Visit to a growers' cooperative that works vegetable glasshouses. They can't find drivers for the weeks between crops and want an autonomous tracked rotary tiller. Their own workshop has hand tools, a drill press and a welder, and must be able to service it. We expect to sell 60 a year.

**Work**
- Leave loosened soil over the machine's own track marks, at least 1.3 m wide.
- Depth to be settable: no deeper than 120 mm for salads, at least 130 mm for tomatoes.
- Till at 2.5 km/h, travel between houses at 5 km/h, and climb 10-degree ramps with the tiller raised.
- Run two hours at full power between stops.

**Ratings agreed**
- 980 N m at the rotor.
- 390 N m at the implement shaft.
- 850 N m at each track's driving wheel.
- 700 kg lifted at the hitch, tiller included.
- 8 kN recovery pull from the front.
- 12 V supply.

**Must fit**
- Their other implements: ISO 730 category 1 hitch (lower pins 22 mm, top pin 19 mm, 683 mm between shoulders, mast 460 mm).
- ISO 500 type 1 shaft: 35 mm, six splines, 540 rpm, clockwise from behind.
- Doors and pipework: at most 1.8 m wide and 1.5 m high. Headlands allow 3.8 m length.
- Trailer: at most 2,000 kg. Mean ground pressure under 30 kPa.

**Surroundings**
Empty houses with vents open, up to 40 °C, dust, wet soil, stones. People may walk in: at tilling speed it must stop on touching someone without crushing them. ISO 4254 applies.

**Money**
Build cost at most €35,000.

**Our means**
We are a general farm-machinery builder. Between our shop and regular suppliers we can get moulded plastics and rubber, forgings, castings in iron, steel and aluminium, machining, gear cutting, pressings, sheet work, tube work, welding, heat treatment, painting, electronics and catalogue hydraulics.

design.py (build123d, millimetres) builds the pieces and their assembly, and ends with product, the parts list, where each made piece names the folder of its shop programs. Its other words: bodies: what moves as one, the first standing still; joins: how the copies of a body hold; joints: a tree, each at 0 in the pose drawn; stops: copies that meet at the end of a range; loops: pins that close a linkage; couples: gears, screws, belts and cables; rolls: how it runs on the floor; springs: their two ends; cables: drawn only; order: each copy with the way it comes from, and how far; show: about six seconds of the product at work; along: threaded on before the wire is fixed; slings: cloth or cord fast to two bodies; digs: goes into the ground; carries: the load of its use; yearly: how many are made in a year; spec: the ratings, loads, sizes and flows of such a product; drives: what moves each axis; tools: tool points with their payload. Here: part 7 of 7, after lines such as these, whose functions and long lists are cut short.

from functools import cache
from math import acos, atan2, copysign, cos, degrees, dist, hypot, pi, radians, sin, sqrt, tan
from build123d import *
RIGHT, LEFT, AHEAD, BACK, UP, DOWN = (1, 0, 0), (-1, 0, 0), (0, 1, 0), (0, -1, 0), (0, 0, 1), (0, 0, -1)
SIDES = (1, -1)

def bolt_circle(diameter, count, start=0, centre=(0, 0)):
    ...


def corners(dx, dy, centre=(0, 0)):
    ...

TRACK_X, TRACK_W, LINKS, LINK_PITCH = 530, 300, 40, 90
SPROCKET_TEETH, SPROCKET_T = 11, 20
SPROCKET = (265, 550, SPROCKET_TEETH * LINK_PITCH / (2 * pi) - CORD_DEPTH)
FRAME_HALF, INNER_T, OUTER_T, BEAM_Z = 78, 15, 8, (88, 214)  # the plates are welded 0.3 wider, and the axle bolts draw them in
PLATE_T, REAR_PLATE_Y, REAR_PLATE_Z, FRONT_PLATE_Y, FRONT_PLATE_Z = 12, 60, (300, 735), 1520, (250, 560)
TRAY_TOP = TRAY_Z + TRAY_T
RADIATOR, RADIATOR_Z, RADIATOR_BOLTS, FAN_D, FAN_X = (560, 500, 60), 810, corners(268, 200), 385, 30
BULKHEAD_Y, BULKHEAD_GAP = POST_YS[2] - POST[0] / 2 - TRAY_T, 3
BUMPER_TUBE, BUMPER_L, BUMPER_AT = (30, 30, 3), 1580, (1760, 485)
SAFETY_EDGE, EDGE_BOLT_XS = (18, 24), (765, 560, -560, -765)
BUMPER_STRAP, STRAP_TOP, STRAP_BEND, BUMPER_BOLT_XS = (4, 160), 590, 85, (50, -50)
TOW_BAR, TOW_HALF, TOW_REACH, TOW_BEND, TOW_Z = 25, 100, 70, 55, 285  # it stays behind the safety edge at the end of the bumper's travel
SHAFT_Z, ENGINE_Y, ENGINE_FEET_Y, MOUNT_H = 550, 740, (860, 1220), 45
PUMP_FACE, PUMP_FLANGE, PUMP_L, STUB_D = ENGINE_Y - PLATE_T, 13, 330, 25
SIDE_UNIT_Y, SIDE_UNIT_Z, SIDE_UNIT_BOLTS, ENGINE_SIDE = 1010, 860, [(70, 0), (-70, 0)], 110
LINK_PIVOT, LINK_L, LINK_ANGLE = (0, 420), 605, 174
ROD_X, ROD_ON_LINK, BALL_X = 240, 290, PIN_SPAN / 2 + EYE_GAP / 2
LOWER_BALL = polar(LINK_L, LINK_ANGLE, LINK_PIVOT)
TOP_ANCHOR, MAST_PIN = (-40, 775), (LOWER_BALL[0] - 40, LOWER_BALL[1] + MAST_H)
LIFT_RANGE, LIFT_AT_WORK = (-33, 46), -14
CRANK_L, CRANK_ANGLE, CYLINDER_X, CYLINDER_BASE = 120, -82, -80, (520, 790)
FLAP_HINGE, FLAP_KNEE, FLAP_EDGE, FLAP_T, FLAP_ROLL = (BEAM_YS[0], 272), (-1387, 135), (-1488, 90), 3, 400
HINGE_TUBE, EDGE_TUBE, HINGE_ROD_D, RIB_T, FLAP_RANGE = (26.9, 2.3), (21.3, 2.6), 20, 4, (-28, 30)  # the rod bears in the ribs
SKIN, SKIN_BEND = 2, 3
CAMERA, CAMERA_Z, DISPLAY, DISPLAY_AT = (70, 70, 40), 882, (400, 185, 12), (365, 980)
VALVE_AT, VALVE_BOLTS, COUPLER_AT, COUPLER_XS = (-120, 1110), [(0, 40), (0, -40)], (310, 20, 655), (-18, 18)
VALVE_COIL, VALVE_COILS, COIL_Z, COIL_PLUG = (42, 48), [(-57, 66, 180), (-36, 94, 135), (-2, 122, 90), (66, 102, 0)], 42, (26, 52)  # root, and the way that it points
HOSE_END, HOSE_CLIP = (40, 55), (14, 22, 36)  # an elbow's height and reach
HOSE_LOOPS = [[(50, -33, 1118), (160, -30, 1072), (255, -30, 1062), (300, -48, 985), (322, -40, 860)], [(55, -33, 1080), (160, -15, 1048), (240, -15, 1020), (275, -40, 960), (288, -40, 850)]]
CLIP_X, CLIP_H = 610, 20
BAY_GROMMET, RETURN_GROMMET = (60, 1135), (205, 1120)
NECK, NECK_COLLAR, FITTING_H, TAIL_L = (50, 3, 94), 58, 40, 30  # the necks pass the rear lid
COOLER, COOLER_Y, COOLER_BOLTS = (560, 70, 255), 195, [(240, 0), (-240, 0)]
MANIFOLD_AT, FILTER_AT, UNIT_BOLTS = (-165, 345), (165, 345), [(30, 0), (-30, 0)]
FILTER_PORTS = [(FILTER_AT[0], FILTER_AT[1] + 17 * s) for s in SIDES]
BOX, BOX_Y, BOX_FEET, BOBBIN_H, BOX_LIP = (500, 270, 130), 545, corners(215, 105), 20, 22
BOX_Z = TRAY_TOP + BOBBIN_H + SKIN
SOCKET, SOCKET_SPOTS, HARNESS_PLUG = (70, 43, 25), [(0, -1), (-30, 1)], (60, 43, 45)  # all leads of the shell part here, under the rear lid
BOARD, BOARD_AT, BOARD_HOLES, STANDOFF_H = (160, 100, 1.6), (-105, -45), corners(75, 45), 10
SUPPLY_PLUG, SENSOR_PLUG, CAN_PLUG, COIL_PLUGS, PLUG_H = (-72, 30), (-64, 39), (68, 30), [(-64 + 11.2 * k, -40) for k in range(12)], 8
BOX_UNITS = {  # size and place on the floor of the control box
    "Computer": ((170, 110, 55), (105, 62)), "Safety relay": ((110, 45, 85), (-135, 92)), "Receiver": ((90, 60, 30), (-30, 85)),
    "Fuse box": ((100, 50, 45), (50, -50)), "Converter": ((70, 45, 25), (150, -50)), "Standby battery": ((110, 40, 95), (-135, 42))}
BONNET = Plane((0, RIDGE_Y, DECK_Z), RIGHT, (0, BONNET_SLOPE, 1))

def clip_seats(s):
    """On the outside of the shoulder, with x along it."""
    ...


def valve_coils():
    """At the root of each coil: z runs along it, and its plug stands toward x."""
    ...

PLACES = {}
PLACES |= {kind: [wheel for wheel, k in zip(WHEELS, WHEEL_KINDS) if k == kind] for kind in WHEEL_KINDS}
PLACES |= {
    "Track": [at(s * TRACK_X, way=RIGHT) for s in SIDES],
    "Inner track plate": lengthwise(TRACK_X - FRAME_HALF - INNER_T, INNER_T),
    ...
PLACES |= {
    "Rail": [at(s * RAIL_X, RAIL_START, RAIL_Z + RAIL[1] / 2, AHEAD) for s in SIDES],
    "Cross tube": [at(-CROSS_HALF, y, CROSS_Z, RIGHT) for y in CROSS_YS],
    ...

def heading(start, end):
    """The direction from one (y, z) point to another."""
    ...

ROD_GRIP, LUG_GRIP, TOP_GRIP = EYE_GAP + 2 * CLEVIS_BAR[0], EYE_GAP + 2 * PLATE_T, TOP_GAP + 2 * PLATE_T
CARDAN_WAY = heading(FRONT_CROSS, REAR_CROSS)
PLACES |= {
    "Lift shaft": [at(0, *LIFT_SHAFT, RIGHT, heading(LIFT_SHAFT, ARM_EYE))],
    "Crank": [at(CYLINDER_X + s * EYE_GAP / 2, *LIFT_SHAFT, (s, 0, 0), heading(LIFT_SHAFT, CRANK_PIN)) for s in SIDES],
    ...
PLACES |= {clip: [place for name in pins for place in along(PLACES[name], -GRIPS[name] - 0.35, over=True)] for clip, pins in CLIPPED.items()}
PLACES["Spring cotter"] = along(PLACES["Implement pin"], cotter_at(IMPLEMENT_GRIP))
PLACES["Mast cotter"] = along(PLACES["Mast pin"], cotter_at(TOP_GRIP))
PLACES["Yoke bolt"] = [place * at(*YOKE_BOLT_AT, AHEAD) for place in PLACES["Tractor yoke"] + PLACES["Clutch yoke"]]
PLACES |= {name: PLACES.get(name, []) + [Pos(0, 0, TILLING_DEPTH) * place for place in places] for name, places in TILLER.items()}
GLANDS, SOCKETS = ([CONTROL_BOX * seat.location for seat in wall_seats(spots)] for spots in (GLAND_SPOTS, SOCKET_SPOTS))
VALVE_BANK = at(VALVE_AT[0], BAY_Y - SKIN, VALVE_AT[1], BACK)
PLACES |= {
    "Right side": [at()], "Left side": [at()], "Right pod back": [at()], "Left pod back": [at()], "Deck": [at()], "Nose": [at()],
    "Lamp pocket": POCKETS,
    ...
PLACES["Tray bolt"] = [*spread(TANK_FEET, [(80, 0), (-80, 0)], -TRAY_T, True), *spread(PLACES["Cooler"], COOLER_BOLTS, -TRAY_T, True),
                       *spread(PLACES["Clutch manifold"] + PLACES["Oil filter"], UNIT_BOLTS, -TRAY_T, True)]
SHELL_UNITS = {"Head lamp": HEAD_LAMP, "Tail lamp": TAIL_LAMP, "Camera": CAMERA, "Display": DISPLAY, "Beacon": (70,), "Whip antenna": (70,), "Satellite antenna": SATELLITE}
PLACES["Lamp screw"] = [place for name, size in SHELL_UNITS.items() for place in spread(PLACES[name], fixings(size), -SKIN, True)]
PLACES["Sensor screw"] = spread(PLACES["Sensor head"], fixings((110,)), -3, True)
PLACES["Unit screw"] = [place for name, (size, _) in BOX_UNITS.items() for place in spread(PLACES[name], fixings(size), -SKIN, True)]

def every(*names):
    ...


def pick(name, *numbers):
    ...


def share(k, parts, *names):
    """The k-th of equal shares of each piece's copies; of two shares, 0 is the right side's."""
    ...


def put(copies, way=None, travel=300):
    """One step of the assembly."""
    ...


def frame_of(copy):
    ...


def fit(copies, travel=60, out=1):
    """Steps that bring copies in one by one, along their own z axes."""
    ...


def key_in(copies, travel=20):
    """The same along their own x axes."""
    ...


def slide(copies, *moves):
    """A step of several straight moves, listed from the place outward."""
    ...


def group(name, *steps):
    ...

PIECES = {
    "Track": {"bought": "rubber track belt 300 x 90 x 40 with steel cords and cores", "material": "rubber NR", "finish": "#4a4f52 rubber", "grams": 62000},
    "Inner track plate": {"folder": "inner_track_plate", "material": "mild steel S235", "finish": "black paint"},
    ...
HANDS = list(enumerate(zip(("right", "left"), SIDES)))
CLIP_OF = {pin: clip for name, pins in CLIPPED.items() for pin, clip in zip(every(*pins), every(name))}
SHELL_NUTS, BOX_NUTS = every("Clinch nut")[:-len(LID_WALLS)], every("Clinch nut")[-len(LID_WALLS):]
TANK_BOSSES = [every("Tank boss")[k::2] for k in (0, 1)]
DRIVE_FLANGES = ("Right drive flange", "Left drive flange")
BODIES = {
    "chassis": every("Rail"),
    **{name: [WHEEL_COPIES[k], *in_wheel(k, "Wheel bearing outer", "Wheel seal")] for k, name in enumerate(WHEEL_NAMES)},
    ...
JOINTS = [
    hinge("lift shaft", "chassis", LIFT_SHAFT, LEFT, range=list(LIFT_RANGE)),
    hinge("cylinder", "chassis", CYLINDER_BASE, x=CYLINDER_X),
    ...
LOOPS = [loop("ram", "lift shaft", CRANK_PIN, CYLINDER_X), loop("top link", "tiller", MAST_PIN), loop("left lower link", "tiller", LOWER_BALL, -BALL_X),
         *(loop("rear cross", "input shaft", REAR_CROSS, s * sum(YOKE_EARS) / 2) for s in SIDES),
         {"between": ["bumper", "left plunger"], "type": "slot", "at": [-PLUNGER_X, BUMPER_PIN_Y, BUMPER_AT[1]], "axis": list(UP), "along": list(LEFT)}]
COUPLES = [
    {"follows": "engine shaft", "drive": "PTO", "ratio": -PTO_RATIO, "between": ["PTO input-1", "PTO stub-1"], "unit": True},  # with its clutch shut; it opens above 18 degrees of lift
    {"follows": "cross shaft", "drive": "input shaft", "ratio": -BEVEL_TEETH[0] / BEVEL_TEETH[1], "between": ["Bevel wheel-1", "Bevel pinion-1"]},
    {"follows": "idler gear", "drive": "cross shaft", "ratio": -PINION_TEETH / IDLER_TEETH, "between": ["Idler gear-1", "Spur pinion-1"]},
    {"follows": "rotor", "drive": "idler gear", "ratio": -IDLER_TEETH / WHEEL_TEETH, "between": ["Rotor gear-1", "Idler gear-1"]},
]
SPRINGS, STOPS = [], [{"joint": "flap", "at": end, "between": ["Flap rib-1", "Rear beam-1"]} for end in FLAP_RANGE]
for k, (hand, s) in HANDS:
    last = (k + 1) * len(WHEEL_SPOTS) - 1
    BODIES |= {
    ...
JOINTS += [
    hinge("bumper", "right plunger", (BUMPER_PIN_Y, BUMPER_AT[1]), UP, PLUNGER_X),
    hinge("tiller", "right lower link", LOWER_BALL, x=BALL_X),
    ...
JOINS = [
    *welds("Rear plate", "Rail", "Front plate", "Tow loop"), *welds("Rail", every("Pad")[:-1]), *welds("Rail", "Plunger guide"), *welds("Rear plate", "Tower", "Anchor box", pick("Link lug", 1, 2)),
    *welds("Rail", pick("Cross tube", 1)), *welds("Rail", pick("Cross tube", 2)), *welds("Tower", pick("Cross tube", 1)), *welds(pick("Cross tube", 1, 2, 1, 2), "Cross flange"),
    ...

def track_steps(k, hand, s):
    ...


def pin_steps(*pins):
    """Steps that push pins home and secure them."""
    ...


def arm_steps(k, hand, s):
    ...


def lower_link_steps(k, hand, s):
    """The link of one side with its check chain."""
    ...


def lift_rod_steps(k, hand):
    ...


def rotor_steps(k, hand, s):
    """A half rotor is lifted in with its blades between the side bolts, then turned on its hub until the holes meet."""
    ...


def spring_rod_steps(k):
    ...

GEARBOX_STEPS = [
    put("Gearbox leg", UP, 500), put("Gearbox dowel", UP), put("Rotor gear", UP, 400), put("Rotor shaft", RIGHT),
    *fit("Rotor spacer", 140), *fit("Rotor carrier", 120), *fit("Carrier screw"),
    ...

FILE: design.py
TILLER_STEPS = group(
    "tiller", put("Mount plate"), put("Rear beam", BACK), put("Front beam", AHEAD), put("Beam sleeve", AHEAD, 70), put("Hood cheek", UP), put(["End plate-1"], RIGHT), put(["End plate-2"], LEFT),
    put("Hood", UP), *fit("Hood bolt"), put("Hitch lug", AHEAD), put("Trunnion lug", BACK), put("Share cheek", DOWN), *fit("Reflector"),
    *GEARBOX_STEPS, put(["@upper gears"], UP), *fit("Gearbox bolt"),
    group("right mast", put(["Headstock leg-1"]), put(["Mast plate-1"], LEFT)), group("left mast", put(["Headstock leg-2"]), put(["Mast plate-2"], RIGHT)),
    put(["@right mast"], UP), put(["@left mast"], UP), put("Brace", UP), put("Brace spacer", UP), *fit("Mast washer", 15),
    *fit("Leg bolt", 115), *fit("Leg nut"), *fit("Brace bolt", 105), *fit("Brace nut", 45),
    *(step for k, (hand, s) in HANDS for step in (
        group(f"{hand} hub", put(pick("Drive hub", k + 1)), put(pick("Wrap guard", k + 1), (-s, 0, 0), 40)), put([f"@{hand} hub"], (s, 0, 0), 90))),
    *fit(pick("End washer", 3, 4), 30), *fit(pick("End bolt", 3, 4)), *(step for k, (hand, s) in HANDS for step in rotor_steps(k, hand, s)),
    group("flap", put("Flap"), put("Hinge tube", heading(FLAP_KNEE, FLAP_HINGE)), put("Edge tube", heading(FLAP_KNEE, FLAP_EDGE)), put(["Flap rib-1"], RIGHT), put(["Flap rib-2"], LEFT),
          put("Flap lug", UP)),
    slide(["@flap"], (0, 0, -12), (0, -300, 0)), put("Hinge rod", RIGHT, 1550), *fit("Hinge washer"), *fit("Hinge bolt"), *spring_rod_steps(0), *spring_rod_steps(1),
    put(["Clutch yoke-1", "Cardan cross-2", "Cardan bar-1"], AHEAD, 120), slide(["Yoke bolt-2"], (0, 0, 90), (0, 300, 0)),
    group("share", put("Share shank"), *fit("Sweep"), *fit("Sweep bolt", 30)), put(["@share"], DOWN), *fit("Share bolt", 70), *fit("Share nut", 30))
SUBFRAME_STEPS = group(
    "subframe", put("Longeron"), put("Bulkhead", AHEAD), put("Post", DOWN), put("Post foot", DOWN), put("Cross bar", UP), *fit("Bar cap"), put("Tray", UP), put("Bay panel", UP), put("Cowl", UP),
    put("Battery tray", UP), put("Battery stop", UP), put("Radiator", BACK), *fit("Radiator bolt", 30),
    put("Battery switch", UP), *fit("Battery switch bolt", 25), put("Battery", UP), put("Battery strap", UP), *fit("Strap bolt"),
    put("Tray grommet", UP), put("Bay grommet", BACK), put("Valve bank", BACK), *fit("Valve bolt", 80),
    *fit(every("Relief cartridge", "Lowering needle", "Pressure gauge", "Flow regulator", "Regulator bolt", "Hose end")), put("Hose clip", BACK),
    *(step for k, (hand, s) in HANDS for step in (
        group(f"{hand} tank", put(share(k, 2, "Tank floor")), put(share(k, 2, "Tank foot"), DOWN), *fit(TANK_BOSSES[k][:3]), put(share(k, 2, "Tank top"), UP),
              put(share(k, 2, "Filler neck"), UP), *fit(TANK_BOSSES[k][3:])), put([f"@{hand} tank"], UP))),
    *fit(every("Oil cock", "Fuel cock", "Oil elbow", "Fuel elbow", "Drain plug"), 30), *fit("Level sender", 230),
    put(every("Cooler", "Clutch manifold", "Oil filter", "Bobbin"), UP), *fit("Tray bolt", 20), *fit("Isolator screw", 20),
    group("controls", put("Control box"), put("Standoff", DOWN), *fit(BOX_NUTS, 20), *fit("Gland"), *fit(every("Panel nut")[4:-2], 15),
          *(put(share(k, 2, "Harness socket", "Harness plug"), way) for k, way in enumerate((BACK, AHEAD))), *fit("Socket screw", 20), put("Driver board", UP), *fit("Board screw"),
          put(every(*BOX_UNITS), UP), *fit("Unit screw")),
    put(["@controls"], UP), *fit("Box screw", 150), group("lid", put("Box lid"), put("Lid seal", DOWN)), put(["@lid"], UP), *fit("Box lid screw", 20))
SHELL_STEPS = group(
    "shell", put("Deck"), put("Right side", RIGHT), put("Left side", LEFT), group("nose", put("Nose"), put("Lamp pocket", BACK)), put(["@nose"], AHEAD),
    put(every("Right pod back", "Left pod back"), BACK), put(["Ledge-1"], RIGHT), put(["Ledge-2"], LEFT), put("Pedestal", UP), put("Deck grommet", DOWN, 20), *fit(SHELL_NUTS, 20),
    *fit("Grille"), *fit("Grille screw"), *fit("Cable clip", 30), *fit("Clip screw"),
    *fit(every(*SHELL_UNITS), 80), *fit("Lamp screw", 70), put("Sensor head", UP), *fit("Sensor screw", 15), *fit(every("Stop button", "Sonar")), *fit(every("Panel nut")[:4]))
ORDER = [
    put("Rail"), put("Cross tube", DOWN), *fit("Cross flange"), put("Rear plate", BACK), put("Plunger guide", UP), put("Front plate", AHEAD), put("Pad", UP), put("Tower", UP, 700),
    put("Anchor box", UP), put(pick("Link lug", 1, 2), BACK, 100), put(every("Link lug")[2:] + every("Top lug", "Coupler bracket"), BACK), put("Tow loop", AHEAD),
    *(put([weight], UP) for weight in every("Front weight")), *fit("Weight bolt", 210), *fit("Weight washer"), *fit("Weight nut"),
    put(pick("Set collar", 1, 3), UP), put("Bumper spring", UP), put("Plunger", AHEAD, 300), put(pick("Set collar", 2, 4), AHEAD, 70), *fit(every("Set screw")[2:]),
    put("Engine mount", UP), *fit("Mount bolt"), put("Pump foot", UP), *fit("Tail mount bolt"),
    group("engine", put(every("Engine", "Flywheel")), put("Pump plate", BACK), *fit("Bell bolt"), *fit(every("Air cleaner", "Silencer")), *fit("Canister bolt", 25)),
    put(["@engine"], UP, 800), *fit("Engine bolt", 40), slide(every("Pump", "Pump shaft"), (0, -255, 0), (0, 0, 600)), *fit("Pump bolt", 30), *fit("Pump foot bolt", 30),
    put("Coupling", BACK, 450), put(every("PTO gearbox", "PTO input", "PTO stub"), BACK, 450), *fit("PTO bolt"), *fit(pick("Set screw", 1, 2)),
    group("lift shaft", put("Lift shaft"), put(["Crank-1"], RIGHT, 350), put(["Crank-2"], LEFT), put(every("Cylinder barrel", "Cylinder rod"), AHEAD), *pin_steps("Pivot pin-4")),
    put(["@lift shaft"], UP), *(step for k, (hand, s) in HANDS for step in arm_steps(k, hand, s)),
    *pin_steps("Pivot pin-3"), *fit("Coupler"), *fit(every("Panel nut")[-2:], 30),
    SUBFRAME_STEPS, put(["@subframe"], UP, 700), *fit("Foot bolt", 30),
    *(step for k, (hand, s) in HANDS for step in (track_steps(k, hand, s), put([f"@{hand} track unit"], (s, 0, 0), 500))), *fit("Track unit bolt", 130),
    group("bumper", put("Bumper bar"), put("Bumper lug", BACK), put("Bumper upright", UP), *fit("Bumper cap"), put("Safety edge", AHEAD), *fit("Edge washer"), *fit("Edge bolt"),
          *(put(share(k, 2, "Buffer base", "Bumper buffer"), (s, 0, 0), 30) for k, (_, s) in HANDS)),
    put(["@bumper"], AHEAD), *pin_steps(*every("Bumper pin")),
    put("Bumper strap", UP), *fit("Bumper washer", 30), *fit("Bumper bolt", 30),
    SHELL_STEPS, put(["@shell"], UP, 700), *fit("Body screw"),
    group("rear lid", put("Rear lid"), *fit(share(0, 2, "Lid spacer"), out=-1), put("Neck collar", UP)), put(["@rear lid"], UP),
    group("front lid", put("Front lid"), *fit(share(1, 2, "Lid spacer"), out=-1)), put(["@front lid"], BONNET.z_dir), *fit("Lid screw"), put("Filler cap", UP),
    put(["Tractor yoke-1", "Cardan cross-1", "Cardan tube-1"], BACK, 120), *fit(["Yoke bolt-1"]),
    *(step for k, (hand, s) in HANDS for step in lower_link_steps(k, hand, s) + lift_rod_steps(k, hand)),
    TILLER_STEPS, put(["@tiller"], CARDAN_WAY, 600), *fit("Implement pin", 90), *key_in("Spring cotter", 60),
    group("top link", put("Top sleeve"), *fit("Top link nut", 20),
          *(put(pick("Top link end", k) + pick("Top link ball", k), heading(*ends), 80) for k, ends in ((1, (MAST_PIN, TOP_ANCHOR)), (2, (TOP_ANCHOR, MAST_PIN))))),
    slide(["@top link"], (0, -45, 60), (0, -200, 200)), slide(["Top pin-1"], (-TOP_GRIP - 10, 0, 0), (0, -150, 0)), *fit([CLIP_OF["Top pin-1"]], 12),
    *fit("Mast pin", 90), *key_in("Mast cotter", 60),
]


# Cables and hoses


def cable(diameter, *bends, finish="black rubber", to="chassis", carried=0):
    """Straight runs between bends of 3.4 diameters' radius; to is the body that carries its far end, and so many of its bends."""
    spots = [Vector(p) for p in bends]
    ways = [(b - a).normalized() for a, b in zip(spots, spots[1:])]
    through = [["chassis", list(spots[0]), list(ways[0])]]
    bodies = ["chassis"] * (len(bends) - 2 - carried) + [to] * carried
    for body, spot, before, after in zip(bodies, spots[1:], ways, ways[1:]):
        setback = 3.4 * diameter * tan(radians(before.get_angle(after)) / 2)
        through += [[body, list(spot - before * setback), list(before)], [body, list(spot + after * setback), list(after)]]
    return {"d": diameter, "finish": finish, "through": [*through, [to, list(spots[-1]), list(ways[-1])]]}


def terminal(unit, x=0, y=0):
    """A socket in the top of a unit in the control box."""
    size, centre = BOX_UNITS[unit]
    return centre[0] + x, BOX_Y + centre[1] + y, BOX_Z + size[2]


def plug(spot, pin=0.5):
    """A plug on the driver board, so many pins from its first."""
    return tuple((PLACES["Driver board"][0] * Pos(spot[0] + 3.81 * pin, spot[1], BOARD[2] + PLUG_H)).position)


def jumper(diameter, start, end, level):
    """A lead between two sockets in the control box."""
    return cable(diameter, start, (*start[:2], level), (*end[:2], level), end)


def gland_leads(gland, diameter, *leads, **words):
    """Leads that pass one gland side by side; each is its socket in the control box and its bends outside."""
    axis = Plane(GLANDS[gland])
    for (x, y), (socket, *outside) in zip(bolt_circle(14.5 - diameter, len(leads)), leads):
        inner, outer = (axis.from_local_coords((x, y, z)) for z in (-12 - 5 * diameter, 20 + 5 * diameter))
        yield cable(diameter, socket, (*socket[:2], max(inner.Z, socket[2] + 5.5 * diameter)), inner, outer, *outside, **words)


def shell_leads(socket, *leads):
    """Leads that part at a harness plug; each is its terminal in the control box and its bends in the shell."""
    axis, top = Plane(SOCKETS[socket]), SOCKET[2] + HARNESS_PLUG[2]
    for (x, y), (start, *outside) in zip(bolt_circle(14, len(leads)), leads):
        inner, contact, back, outer = (axis.from_local_coords((x, y, z)) for z in (-30, 0, top, top + 22))
        yield cable(LEAD_D, start, (*start[:2], max(inner.Z, start[2] + 5.5 * LEAD_D)), inner, contact)
        yield cable(LEAD_D, back, outer, *outside)


def clipped(s, *numbers, way=1):
    """The bends before and behind these clips on side s."""
    return [seat.from_local_coords((way * run, 0, -SKIN - CLIP_H)) for k, seat in enumerate(clip_seats(s)) if k in numbers for run in (-30, 30)]


def to_tail(s):
    """From the rear plug, under the deck and through the rear clip."""
    return [(s * 20, 305, 1174), (s * 330, 245, 1174), *clipped(s, 0, way=-1)]


def to_nose(s):
    """From the front plug, along the shoulder and over the bulkhead."""
    return [(s * 200, 790, 1125), (s * 560, 900, 1135), *clipped(s, 1, 2)]


def spot_on(copy, x=0, y=0, z=0):
    return tuple(frame_of(copy).from_local_coords((x, y, z)))


def down_to(point, level):
    return [(*point[:2], level), point]


def seat_of(copy):
    return tuple(frame_of(copy).origin)


LEAD_D, UNDER_TRAY = 4.5, 715
MOTOR_PORT = (TRACK_X - FRAME_HALF - 130, *SPROCKET[:2])
MOTOR_SENSORS = [[(s * 245, 352, 940), (s * 245, 352, 650), *down_to((s * (MOTOR_PORT[0] + 13), MOTOR_PORT[1], MOTOR_PORT[2] + 30), 650)] for s in SIDES]
FAN_LEADS = [[(s * 225, 298, 1045), (s * 140, 298, 1045), (s * 140, COOLER_Y + 86, 1045)] for s in SIDES]
LEVEL_LEADS = [[(s * 315, 372, 1000), (s * 315, 372, 1151), spot_on(f"Level sender-{k + 1}", -130, 0, 16), spot_on(f"Level sender-{k + 1}", -15, 0, 16)] for k, (_, s) in HANDS]
OIL_RETURN, FUEL_FEED, FUEL_RETURN = (spot_on(copy, -TAIL_L, 0, FITTING_H) for copy in every("Oil elbow", "Fuel cock", "Fuel elbow"))
OIL_FEED = spot_on("Oil cock-1", z=FITTING_H + TAIL_L)
FERRULES = [[spot_on(end, HOSE_END[1] + run, 0, HOSE_END[0]) for run in (0, 50)] for end in every("Hose end")]
COIL_LEADS = [[(VALVE_BANK * coil * Pos(COIL_PLUG[1] + run, 0, VALVE_COIL[1] / 2)).position for run in (28, 0)] for coil in valve_coils()]
WIRING = [
    cable(10, (330, 981, 1077), (330, 935, 1077), (93, 935, 1077), (93, 935, SHAFT_Z + 360)),
    cable(10, (330, 1199, 1077), (330, 1306, 1077), (330, 1306, 905), (368, 1306, 905), finish="red rubber"),
    cable(10, (368, 1332, 905), (240, 1332, 905), (240, 1332, 765), (240, 700, 765), (-260, 700, 620), (-260, 900, 605), (-210, 900, 605), finish="red rubber"),
    cable(8, (-185, 1125, 680), (-185, 1070, 680), (-180, 1035, 625), (-180, 990, 625), finish="red rubber"),
    cable(8, (368, 1320, 882), (280, 1320, 882), (230, 1308, 860), (140, 1308, RADIATOR_Z), (FAN_X + 0.15 * FAN_D, 1308, RADIATOR_Z)),
    cable(LEAD_D, (160, 1100, SHAFT_Z + 190), (160, 1100, 780), (160, 1308, 780), (FAN_X + 49, 1308, 780)),
    *gland_leads(4, 7, (terminal("Fuse box", -40, 12), (160, 790, 990), (495, 800, 900), (495, 1320, 900), (452, 1320, 900)),
                 (terminal("Fuse box", -40, -12), (70, 760, 765), (70, ENGINE_Y + 75, 765))),
    jumper(5, terminal("Fuse box", -25, 15), terminal("Safety relay", 40, -10), 1040), jumper(5, terminal("Safety relay", -40, -10), plug(SUPPLY_PLUG), 1040),
    jumper(4, terminal("Fuse box", 42, 15), terminal("Converter", -15, 12), 1000), jumper(4, terminal("Converter", 0, 12), terminal("Standby battery", 40), 1045),
    jumper(4, terminal("Converter", 20, 12), terminal("Computer", 65, -40), 1010), jumper(4, terminal("Computer", -70, -40), plug(CAN_PLUG), 1010),
    jumper(4, terminal("Computer", -70, 30), terminal("Receiver", 25, 15), 1015), jumper(4, terminal("Computer", -55, -40), terminal("Fuse box", -5, 15), 1000),
    jumper(4, terminal("Receiver", -25, 15), terminal("Safety relay", 30, 12), 1035),
    *(jumper(4, plug(COIL_PLUGS[k]), terminal("Fuse box", 8 * k - 90, -15), 990) for k in (8, 9)),
    *gland_leads(0, LEAD_D, (terminal("Fuse box", -15, -15), *FAN_LEADS[1]), (plug(SENSOR_PLUG, 6), *LEVEL_LEADS[1]), (plug(SENSOR_PLUG, 2), *MOTOR_SENSORS[1]),
                 *((plug(COIL_PLUGS[6 + k]), (-222, 365, 1060 + 8 * k), *down_to((MANIFOLD_AT[0] + x, MANIFOLD_AT[1], TRAY_TOP + 115), 1060 + 8 * k)) for k, x in enumerate((-22, 22)))),
    *gland_leads(1, LEAD_D, *((plug(COIL_PLUGS[k]), (6 * n - 60, 345, 1165), (6 * n + 54, 200, 1168), (6 * n + 54, 136, 1168), (6 * n + 54, 114, 1147), (6 * n + 54, 80, 1147),
                               (6 * n + 20, -14, 1188 + 8 * n), *COIL_LEADS[n]) for n, k in enumerate((4, 5, 10, 11)))),
    *gland_leads(2, LEAD_D, *((plug(COIL_PLUGS[k]), (52 + 6 * k, 352, 940), (52 + 6 * k, 352, UNDER_TRAY), *down_to((x, y, SHAFT_Z + 107), UNDER_TRAY))
                              for k, (x, y) in enumerate(corners(70, 65, (0, PUMP_FACE - 200)))),
                 (plug(SENSOR_PLUG, 4), (52, 338, 940), (52, 338, UNDER_TRAY), *down_to((0, 240, SHAFT_Z + 85), UNDER_TRAY))),
    *gland_leads(2, 3.5, (plug(SENSOR_PLUG, 5), (62, 338, 940), (62, 338, 850), (40, 420, CYLINDER_BASE[1]), (CYLINDER_X + 75, 420, CYLINDER_BASE[1])), to="cylinder"),
    *gland_leads(3, LEAD_D, (terminal("Fuse box", 10, -15), *FAN_LEADS[0]), (plug(SENSOR_PLUG, 7), *LEVEL_LEADS[0]), (plug(SENSOR_PLUG, 3), *MOTOR_SENSORS[0])),
    *gland_leads(5, LEAD_D, (terminal("Fuse box", 40), (215, 770, 770), *down_to((180, 965, SHAFT_Z + 190), 770)),
                 (terminal("Computer", 50, 0), (222, 775, 778), *down_to((180, 1000, SHAFT_Z + 190), 778)),
                 (terminal("Fuse box", 40, -15), (215, 765, 750), (-165, 765, 745), (-165, 790, 690), *down_to((-165, 850, SHAFT_Z + 100), 680))),
    *gland_leads(5, 4, (terminal("Safety relay", 10, 12), (200, 770, 700), (200, 780, 529), (200, 1100, 529), (225, 1300, 529),
                        *((BUMPER_STRAP[1] / 2 + 2, y, z) for y, z in ((1380, 529), (1465, 529), (1505, 588), (1675, 588), (1738, 548), (1780, 526), (1780, BUMPER_AT[1] + SAFETY_EDGE[1] / 2)))), to="bumper", carried=2),
    *shell_leads(0, *((start, (x, 305, 1172), *down_to(spot_on("Sensor head-1", x), 1172)) for start, x in ((terminal("Computer", -40, -40), 2.5), (terminal("Safety relay", 48, -10), -2.5))),
                 *((terminal("Fuse box", 12 * s), *to_tail(s), spot_on(f"Tail lamp-{k + 1}", z=-70), seat_of(f"Tail lamp-{k + 1}")) for k, (_, s) in HANDS),
                 (terminal("Fuse box", -15, 15), *to_tail(-1)[:2], *down_to(seat_of("Beacon-1"), 1160)),
                 (terminal("Receiver", 0, -20), *to_tail(1)[:2], *down_to(seat_of("Whip antenna-1"), 1160)),
                 (terminal("Computer", 40, -40), *to_tail(1), (560, 125, 1090), (608, 140, DISPLAY_AT[1]), (612, *DISPLAY_AT), seat_of("Display-1"))),
    *shell_leads(1, *((terminal("Receiver", 38 * s, -22), to_nose(s)[0], *down_to(seat_of(f"Satellite antenna-{k + 1}"), 1140)) for k, (_, s) in HANDS),
                 *((terminal("Fuse box", 25, 12 * s), *to_nose(s), (s * 520, 1510, 930), spot_on(f"Head lamp-{k + 1}", z=-45), seat_of(f"Head lamp-{k + 1}")) for k, (_, s) in HANDS),
                 *((terminal("Computer", -30, 10 * s), *to_nose(s), spot_on(f"Sonar-{k + 1}", z=-65), spot_on(f"Sonar-{k + 1}", z=-30)) for k, (_, s) in HANDS),
                 (terminal("Computer", -50, 0), *to_nose(1), (480, 1530, 960), spot_on("Camera-1", z=-50), seat_of("Camera-1")),
                 (terminal("Safety relay", 22, -10), (150, 785, 1100), spot_on("Stop button-1", z=-110), spot_on("Stop button-1", z=-45)),
                 (terminal("Safety relay", 10, -12), *to_nose(-1), spot_on("Stop button-2", z=-90), spot_on("Stop button-2", z=-45))),
]
HOSES = [
    # Closed circuits from the pumps to the track motors; the motors' cases drain to the pumps', and these to the cooler
    *(cable(20, (72, 445, z), (215, 350, z), (245, MOTOR_PORT[1], z), (*MOTOR_PORT[:2], z)) for z in (SHAFT_Z - 15, SHAFT_Z + 15)),
    *(cable(20, (-72, 600, z), (-215, 600, z), (-215, MOTOR_PORT[1], z), (-MOTOR_PORT[0], MOTOR_PORT[1], z)) for z in (SHAFT_Z - 15, SHAFT_Z + 15)),
    *(cable(10, (s * 335, MOTOR_PORT[1], SHAFT_Z - 30), (s * 335, MOTOR_PORT[1], 455), (s * 110, 310, 455), *down_to((s * 40, 440, SHAFT_Z - 70), 440)) for s in SIDES),
    cable(14, (-72, 425, 560), (-160, 425, 560), (-245, 337, 770), (-245, 337, 970), (-265, 280, 970), (-265, COOLER_Y + 35, 970)),
    # Oil: tank, filter, pumps, valve bank, cooler and back to the tank
    cable(26, OIL_FEED, (FILTER_AT[0] + 45, *OIL_FEED[1:])),
    cable(22, (*FILTER_PORTS[0], TRAY_TOP), (*FILTER_PORTS[0], 760), (215, 600, 620), (215, 850, 580), (170, 1000, 580), (170, 1140, 580)),
    cable(22, (*FILTER_PORTS[1], TRAY_TOP), (*FILTER_PORTS[1], 740), (FILTER_AT[0], 432, 598), (72, 432, 598)),
    cable(14, (212, 1190, 580), (265, 1190, 580), (265, 1000, 780), (265, 85, 780), (280, 40, 1085), (205, 20, 1172), (105, 20, 1188), (45, 35, 1098), (-48, 35, 1098)),
    cable(14, (-48, 70, 1070), (45, 70, 1070), (105, 48, 1158), (RETURN_GROMMET[0], 45, RETURN_GROMMET[1]), (RETURN_GROMMET[0], COOLER_Y - 35, RETURN_GROMMET[1])),
    cable(14, *((x, y, OIL_RETURN[2]) for x, y in ((264, COOLER_Y + 35), (264, 245), (OIL_RETURN[0], 280))), OIL_RETURN),
    # The lift cylinder, whose rod side drains to the tank, and the loops to the couplers
    cable(12, (-130, 55, 1040), (-130, 55, 985), (-12, 70, 965), (-12, 85, 800), (-12, 380, 795), to="cylinder"),
    cable(12, (-158, 55, 1040), (-158, 55, 968), (-30, 70, 948), (-30, 85, 800), (-30, 380, 795), to="cylinder"),
    *(cable(14, ferrule[0], *bends, *down_to((COUPLER_AT[0] - x, COUPLER_AT[1], COUPLER_AT[2] + 64), 795)) for ferrule, bends, x in zip(FERRULES, HOSE_LOOPS, COUPLER_XS)),
    # Charge pressure to the manifold, on to the clutch and the brakes, and back to the cooler
    cable(8, (-190, MANIFOLD_AT[1] - 35, 918), (-235, 270, 918), (-235, COOLER_Y + 35, 918)),
    cable(8, (-72, 440, 595), (-110, 400, 610), (-157, 353, 700), (-157, 353, TRAY_TOP)),
    cable(8, (-157, 337, TRAY_TOP), (-157, 337, 668), *down_to((0, 200, SHAFT_Z + 85), 668)),
    cable(8, (-173, 353, TRAY_TOP), (-173, 353, 700), (-335, 345, SHAFT_Z), (-335, MOTOR_PORT[1] + 35, SHAFT_Z)),
    cable(8, (-173, 337, TRAY_TOP), (-173, 337, 685), (200, 340, 685), (335, 345, SHAFT_Z), (335, MOTOR_PORT[1] + 35, SHAFT_Z)),
    # Fuel and its return, coolant, exhaust
    cable(8, FUEL_FEED, (FUEL_FEED[0], 720, FUEL_FEED[2]), (FUEL_FEED[0], 720, 790), (165, 720, 790), (165, 790, 790), (165, 790, 700), (165, 850, 700)),
    cable(8, FUEL_RETURN, (FUEL_RETURN[0], 740, FUEL_RETURN[2]), (FUEL_RETURN[0], 740, 770), (140, 740, 770), *down_to((140, 965, SHAFT_Z + 190), 770)),
    cable(28, (93, 1150, SHAFT_Z + 360), (93, 1150, 1020), (235, 1240, 1020), (235, BULKHEAD_Y - RADIATOR[2], 1020)),
    cable(28, (140, 1250, 650), (245, 1250, 650), (245, BULKHEAD_Y - RADIATOR[2], 650)),
    cable(32, (-212.5, 1195, SIDE_UNIT_Z), (-212.5, 1310, SIDE_UNIT_Z), (-185, 1310, 400), (-185, 1020, 400), (-185, 920, 260), finish="steel"),
]


LIFT_TORQUE = 5500  # N m with the links right down; half way up the cylinder gives 7300


def driven(way):
    """The moves that carry it so far ahead."""
    return {"roll": way, **{f"{hand} sprocket": 360 * way / (SPROCKET_TEETH * LINK_PITCH) for _, (hand, _) in HANDS}}


product = {
    "name": "Autonomous tracked rotary tiller",
    "yearly": 60,
    "pieces": PIECES,
    "bodies": BODIES,
    "joins": JOINS,
    "joints": JOINTS,
    "loops": LOOPS,
    "couples": COUPLES,
    "stops": STOPS,
    "springs": SPRINGS,
    "slings": [["Bumper strap-1", "chassis", "bumper"]],
    "order": ORDER,
    # Rails. Main 12 V: alternator 120 A and battery 70 Ah, by the isolator on 25 mm2 to the starter, by its 60 A fuse on 10 mm2 to the fuse box,
    # and by its 50 A fuse on 6 mm2 to the radiator's fan, which the engine's governor sets; minus by the engine's block.
    # Coil 12 V, 20 A: fuse box, safety relay, driver board. Clean 12 V, 8 A: converter and standby battery, for the computer, receiver, lidar, camera, sonars and display.
    # Driver board, 1.5 A an output on 1 mm2: four pump coils (gland 3), which run the track motors; lift, lower and two auxiliary coils (gland 2); PTO clutch and
    # track brakes (gland 1); the run and start relays in the fuse box, and from there the governor and the starter (gland 6). In work the lower coil stays on: the hitch floats.
    # Its inputs: track speeds and tank levels (glands 1 and 4), PTO speed and lift height (gland 3); CAN to the computer.
    # Fuse box relays, set by the computer: oil cooler's fans, 5 A each on 1.5 mm2 (glands 1 and 4), tail lamps and beacon (rear plug), head lamps (front plug).
    # Computer: the governor by CAN (gland 6), which sets the engine's speed and reports it, with water temperature and oil pressure; lidar and display (rear plug);
    # camera and sonars (front plug). Receiver: whip (rear plug) and satellite antennas (front plug).
    # Safety relay: a stop button on each side (front plug), bumper edge (gland 6), radio stop (receiver), and the lidar's fields (rear plug), which guard reversing and
    # speeds over 0.85 m/s. It cuts the coil rail: the pumps centre, the brakes and the hitch's seat valves close, the clutch opens and the engine stops.
    "cables": WIRING + HOSES,
    "drives": [
        *({"joint": f"{hand} sprocket", "by": share(k, 2, "Track motor", "Track motor hub"), "rated": 850, "peak": 1300, "speed": 630, "brake": True} for k, (hand, _) in HANDS),
        {"joint": "lift shaft", "by": every("Cylinder barrel", "Cylinder rod"), "rated": LIFT_TORQUE, "peak": LIFT_TORQUE, "speed": 30, "brake": True},
        {"joint": "PTO", "by": every("Engine", "Flywheel"), "rated": 390, "peak": 470, "speed": 3240, "brake": True},
    ],
    "tools": [{"on": "Lower link-1", "at": [BALL_X, *LOWER_BALL], "payload_kg": 400}],  # on top of the tiller's own weight
    "rolls": {"along": list(AHEAD), "wheels": []},  # it runs and steers on its two belts; no wheel touches the ground
    "carries": [{"on": pick("Link ball", 2, 4), "newtons": 7000}],
    "digs": [f"{name}-1" for name in ("Right blade", "Left blade", "Sweep", "Share shank", "Sweep bolt", "Blade bolt", "Blade nut", "Blade flange", *DRIVE_FLANGES, "Gearbox leg", "Rotor carrier")],
    "show": [
        {"move": {"PTO": 360, "lift shaft": LIFT_AT_WORK}, "seconds": 1, "steady": True},
        {"move": {"PTO": 1080, "lift shaft": LIFT_AT_WORK, "flap": 12, **driven(450)}, "seconds": 2, "steady": True},
        {"move": {"lift shaft": 40, "flap": FLAP_RANGE[0]}, "seconds": 1.5},
        {"move": {"lift shaft": 40, **driven(100)}, "seconds": 1},
        {"move": {"lift shaft": 0, "flap": 0}, "seconds": 1.5},
    ],
    "spec": {
        "grams": 1600000, "volts": 12,
        "loads": [{"joint": "PTO", "newton_metres": 390}, {"joint": "rotor", "newton_metres": 980}, *({"joint": f"{hand} sprocket", "newton_metres": 850} for _, (hand, _) in HANDS),
                  {"on": "Tow loop-1", "newtons": 8000, "way": list(AHEAD), "at": [0, FRONT_PLATE_Y + PLATE_T + TOW_REACH, TOW_Z]}],
        "work": [{"drive": "lift shaft", "by": "fluid", "out": "right lower link", "travel": 60, "newtons": 7000 * LINK_L, "rated": 1000 * LIFT_TORQUE}],
    },
}
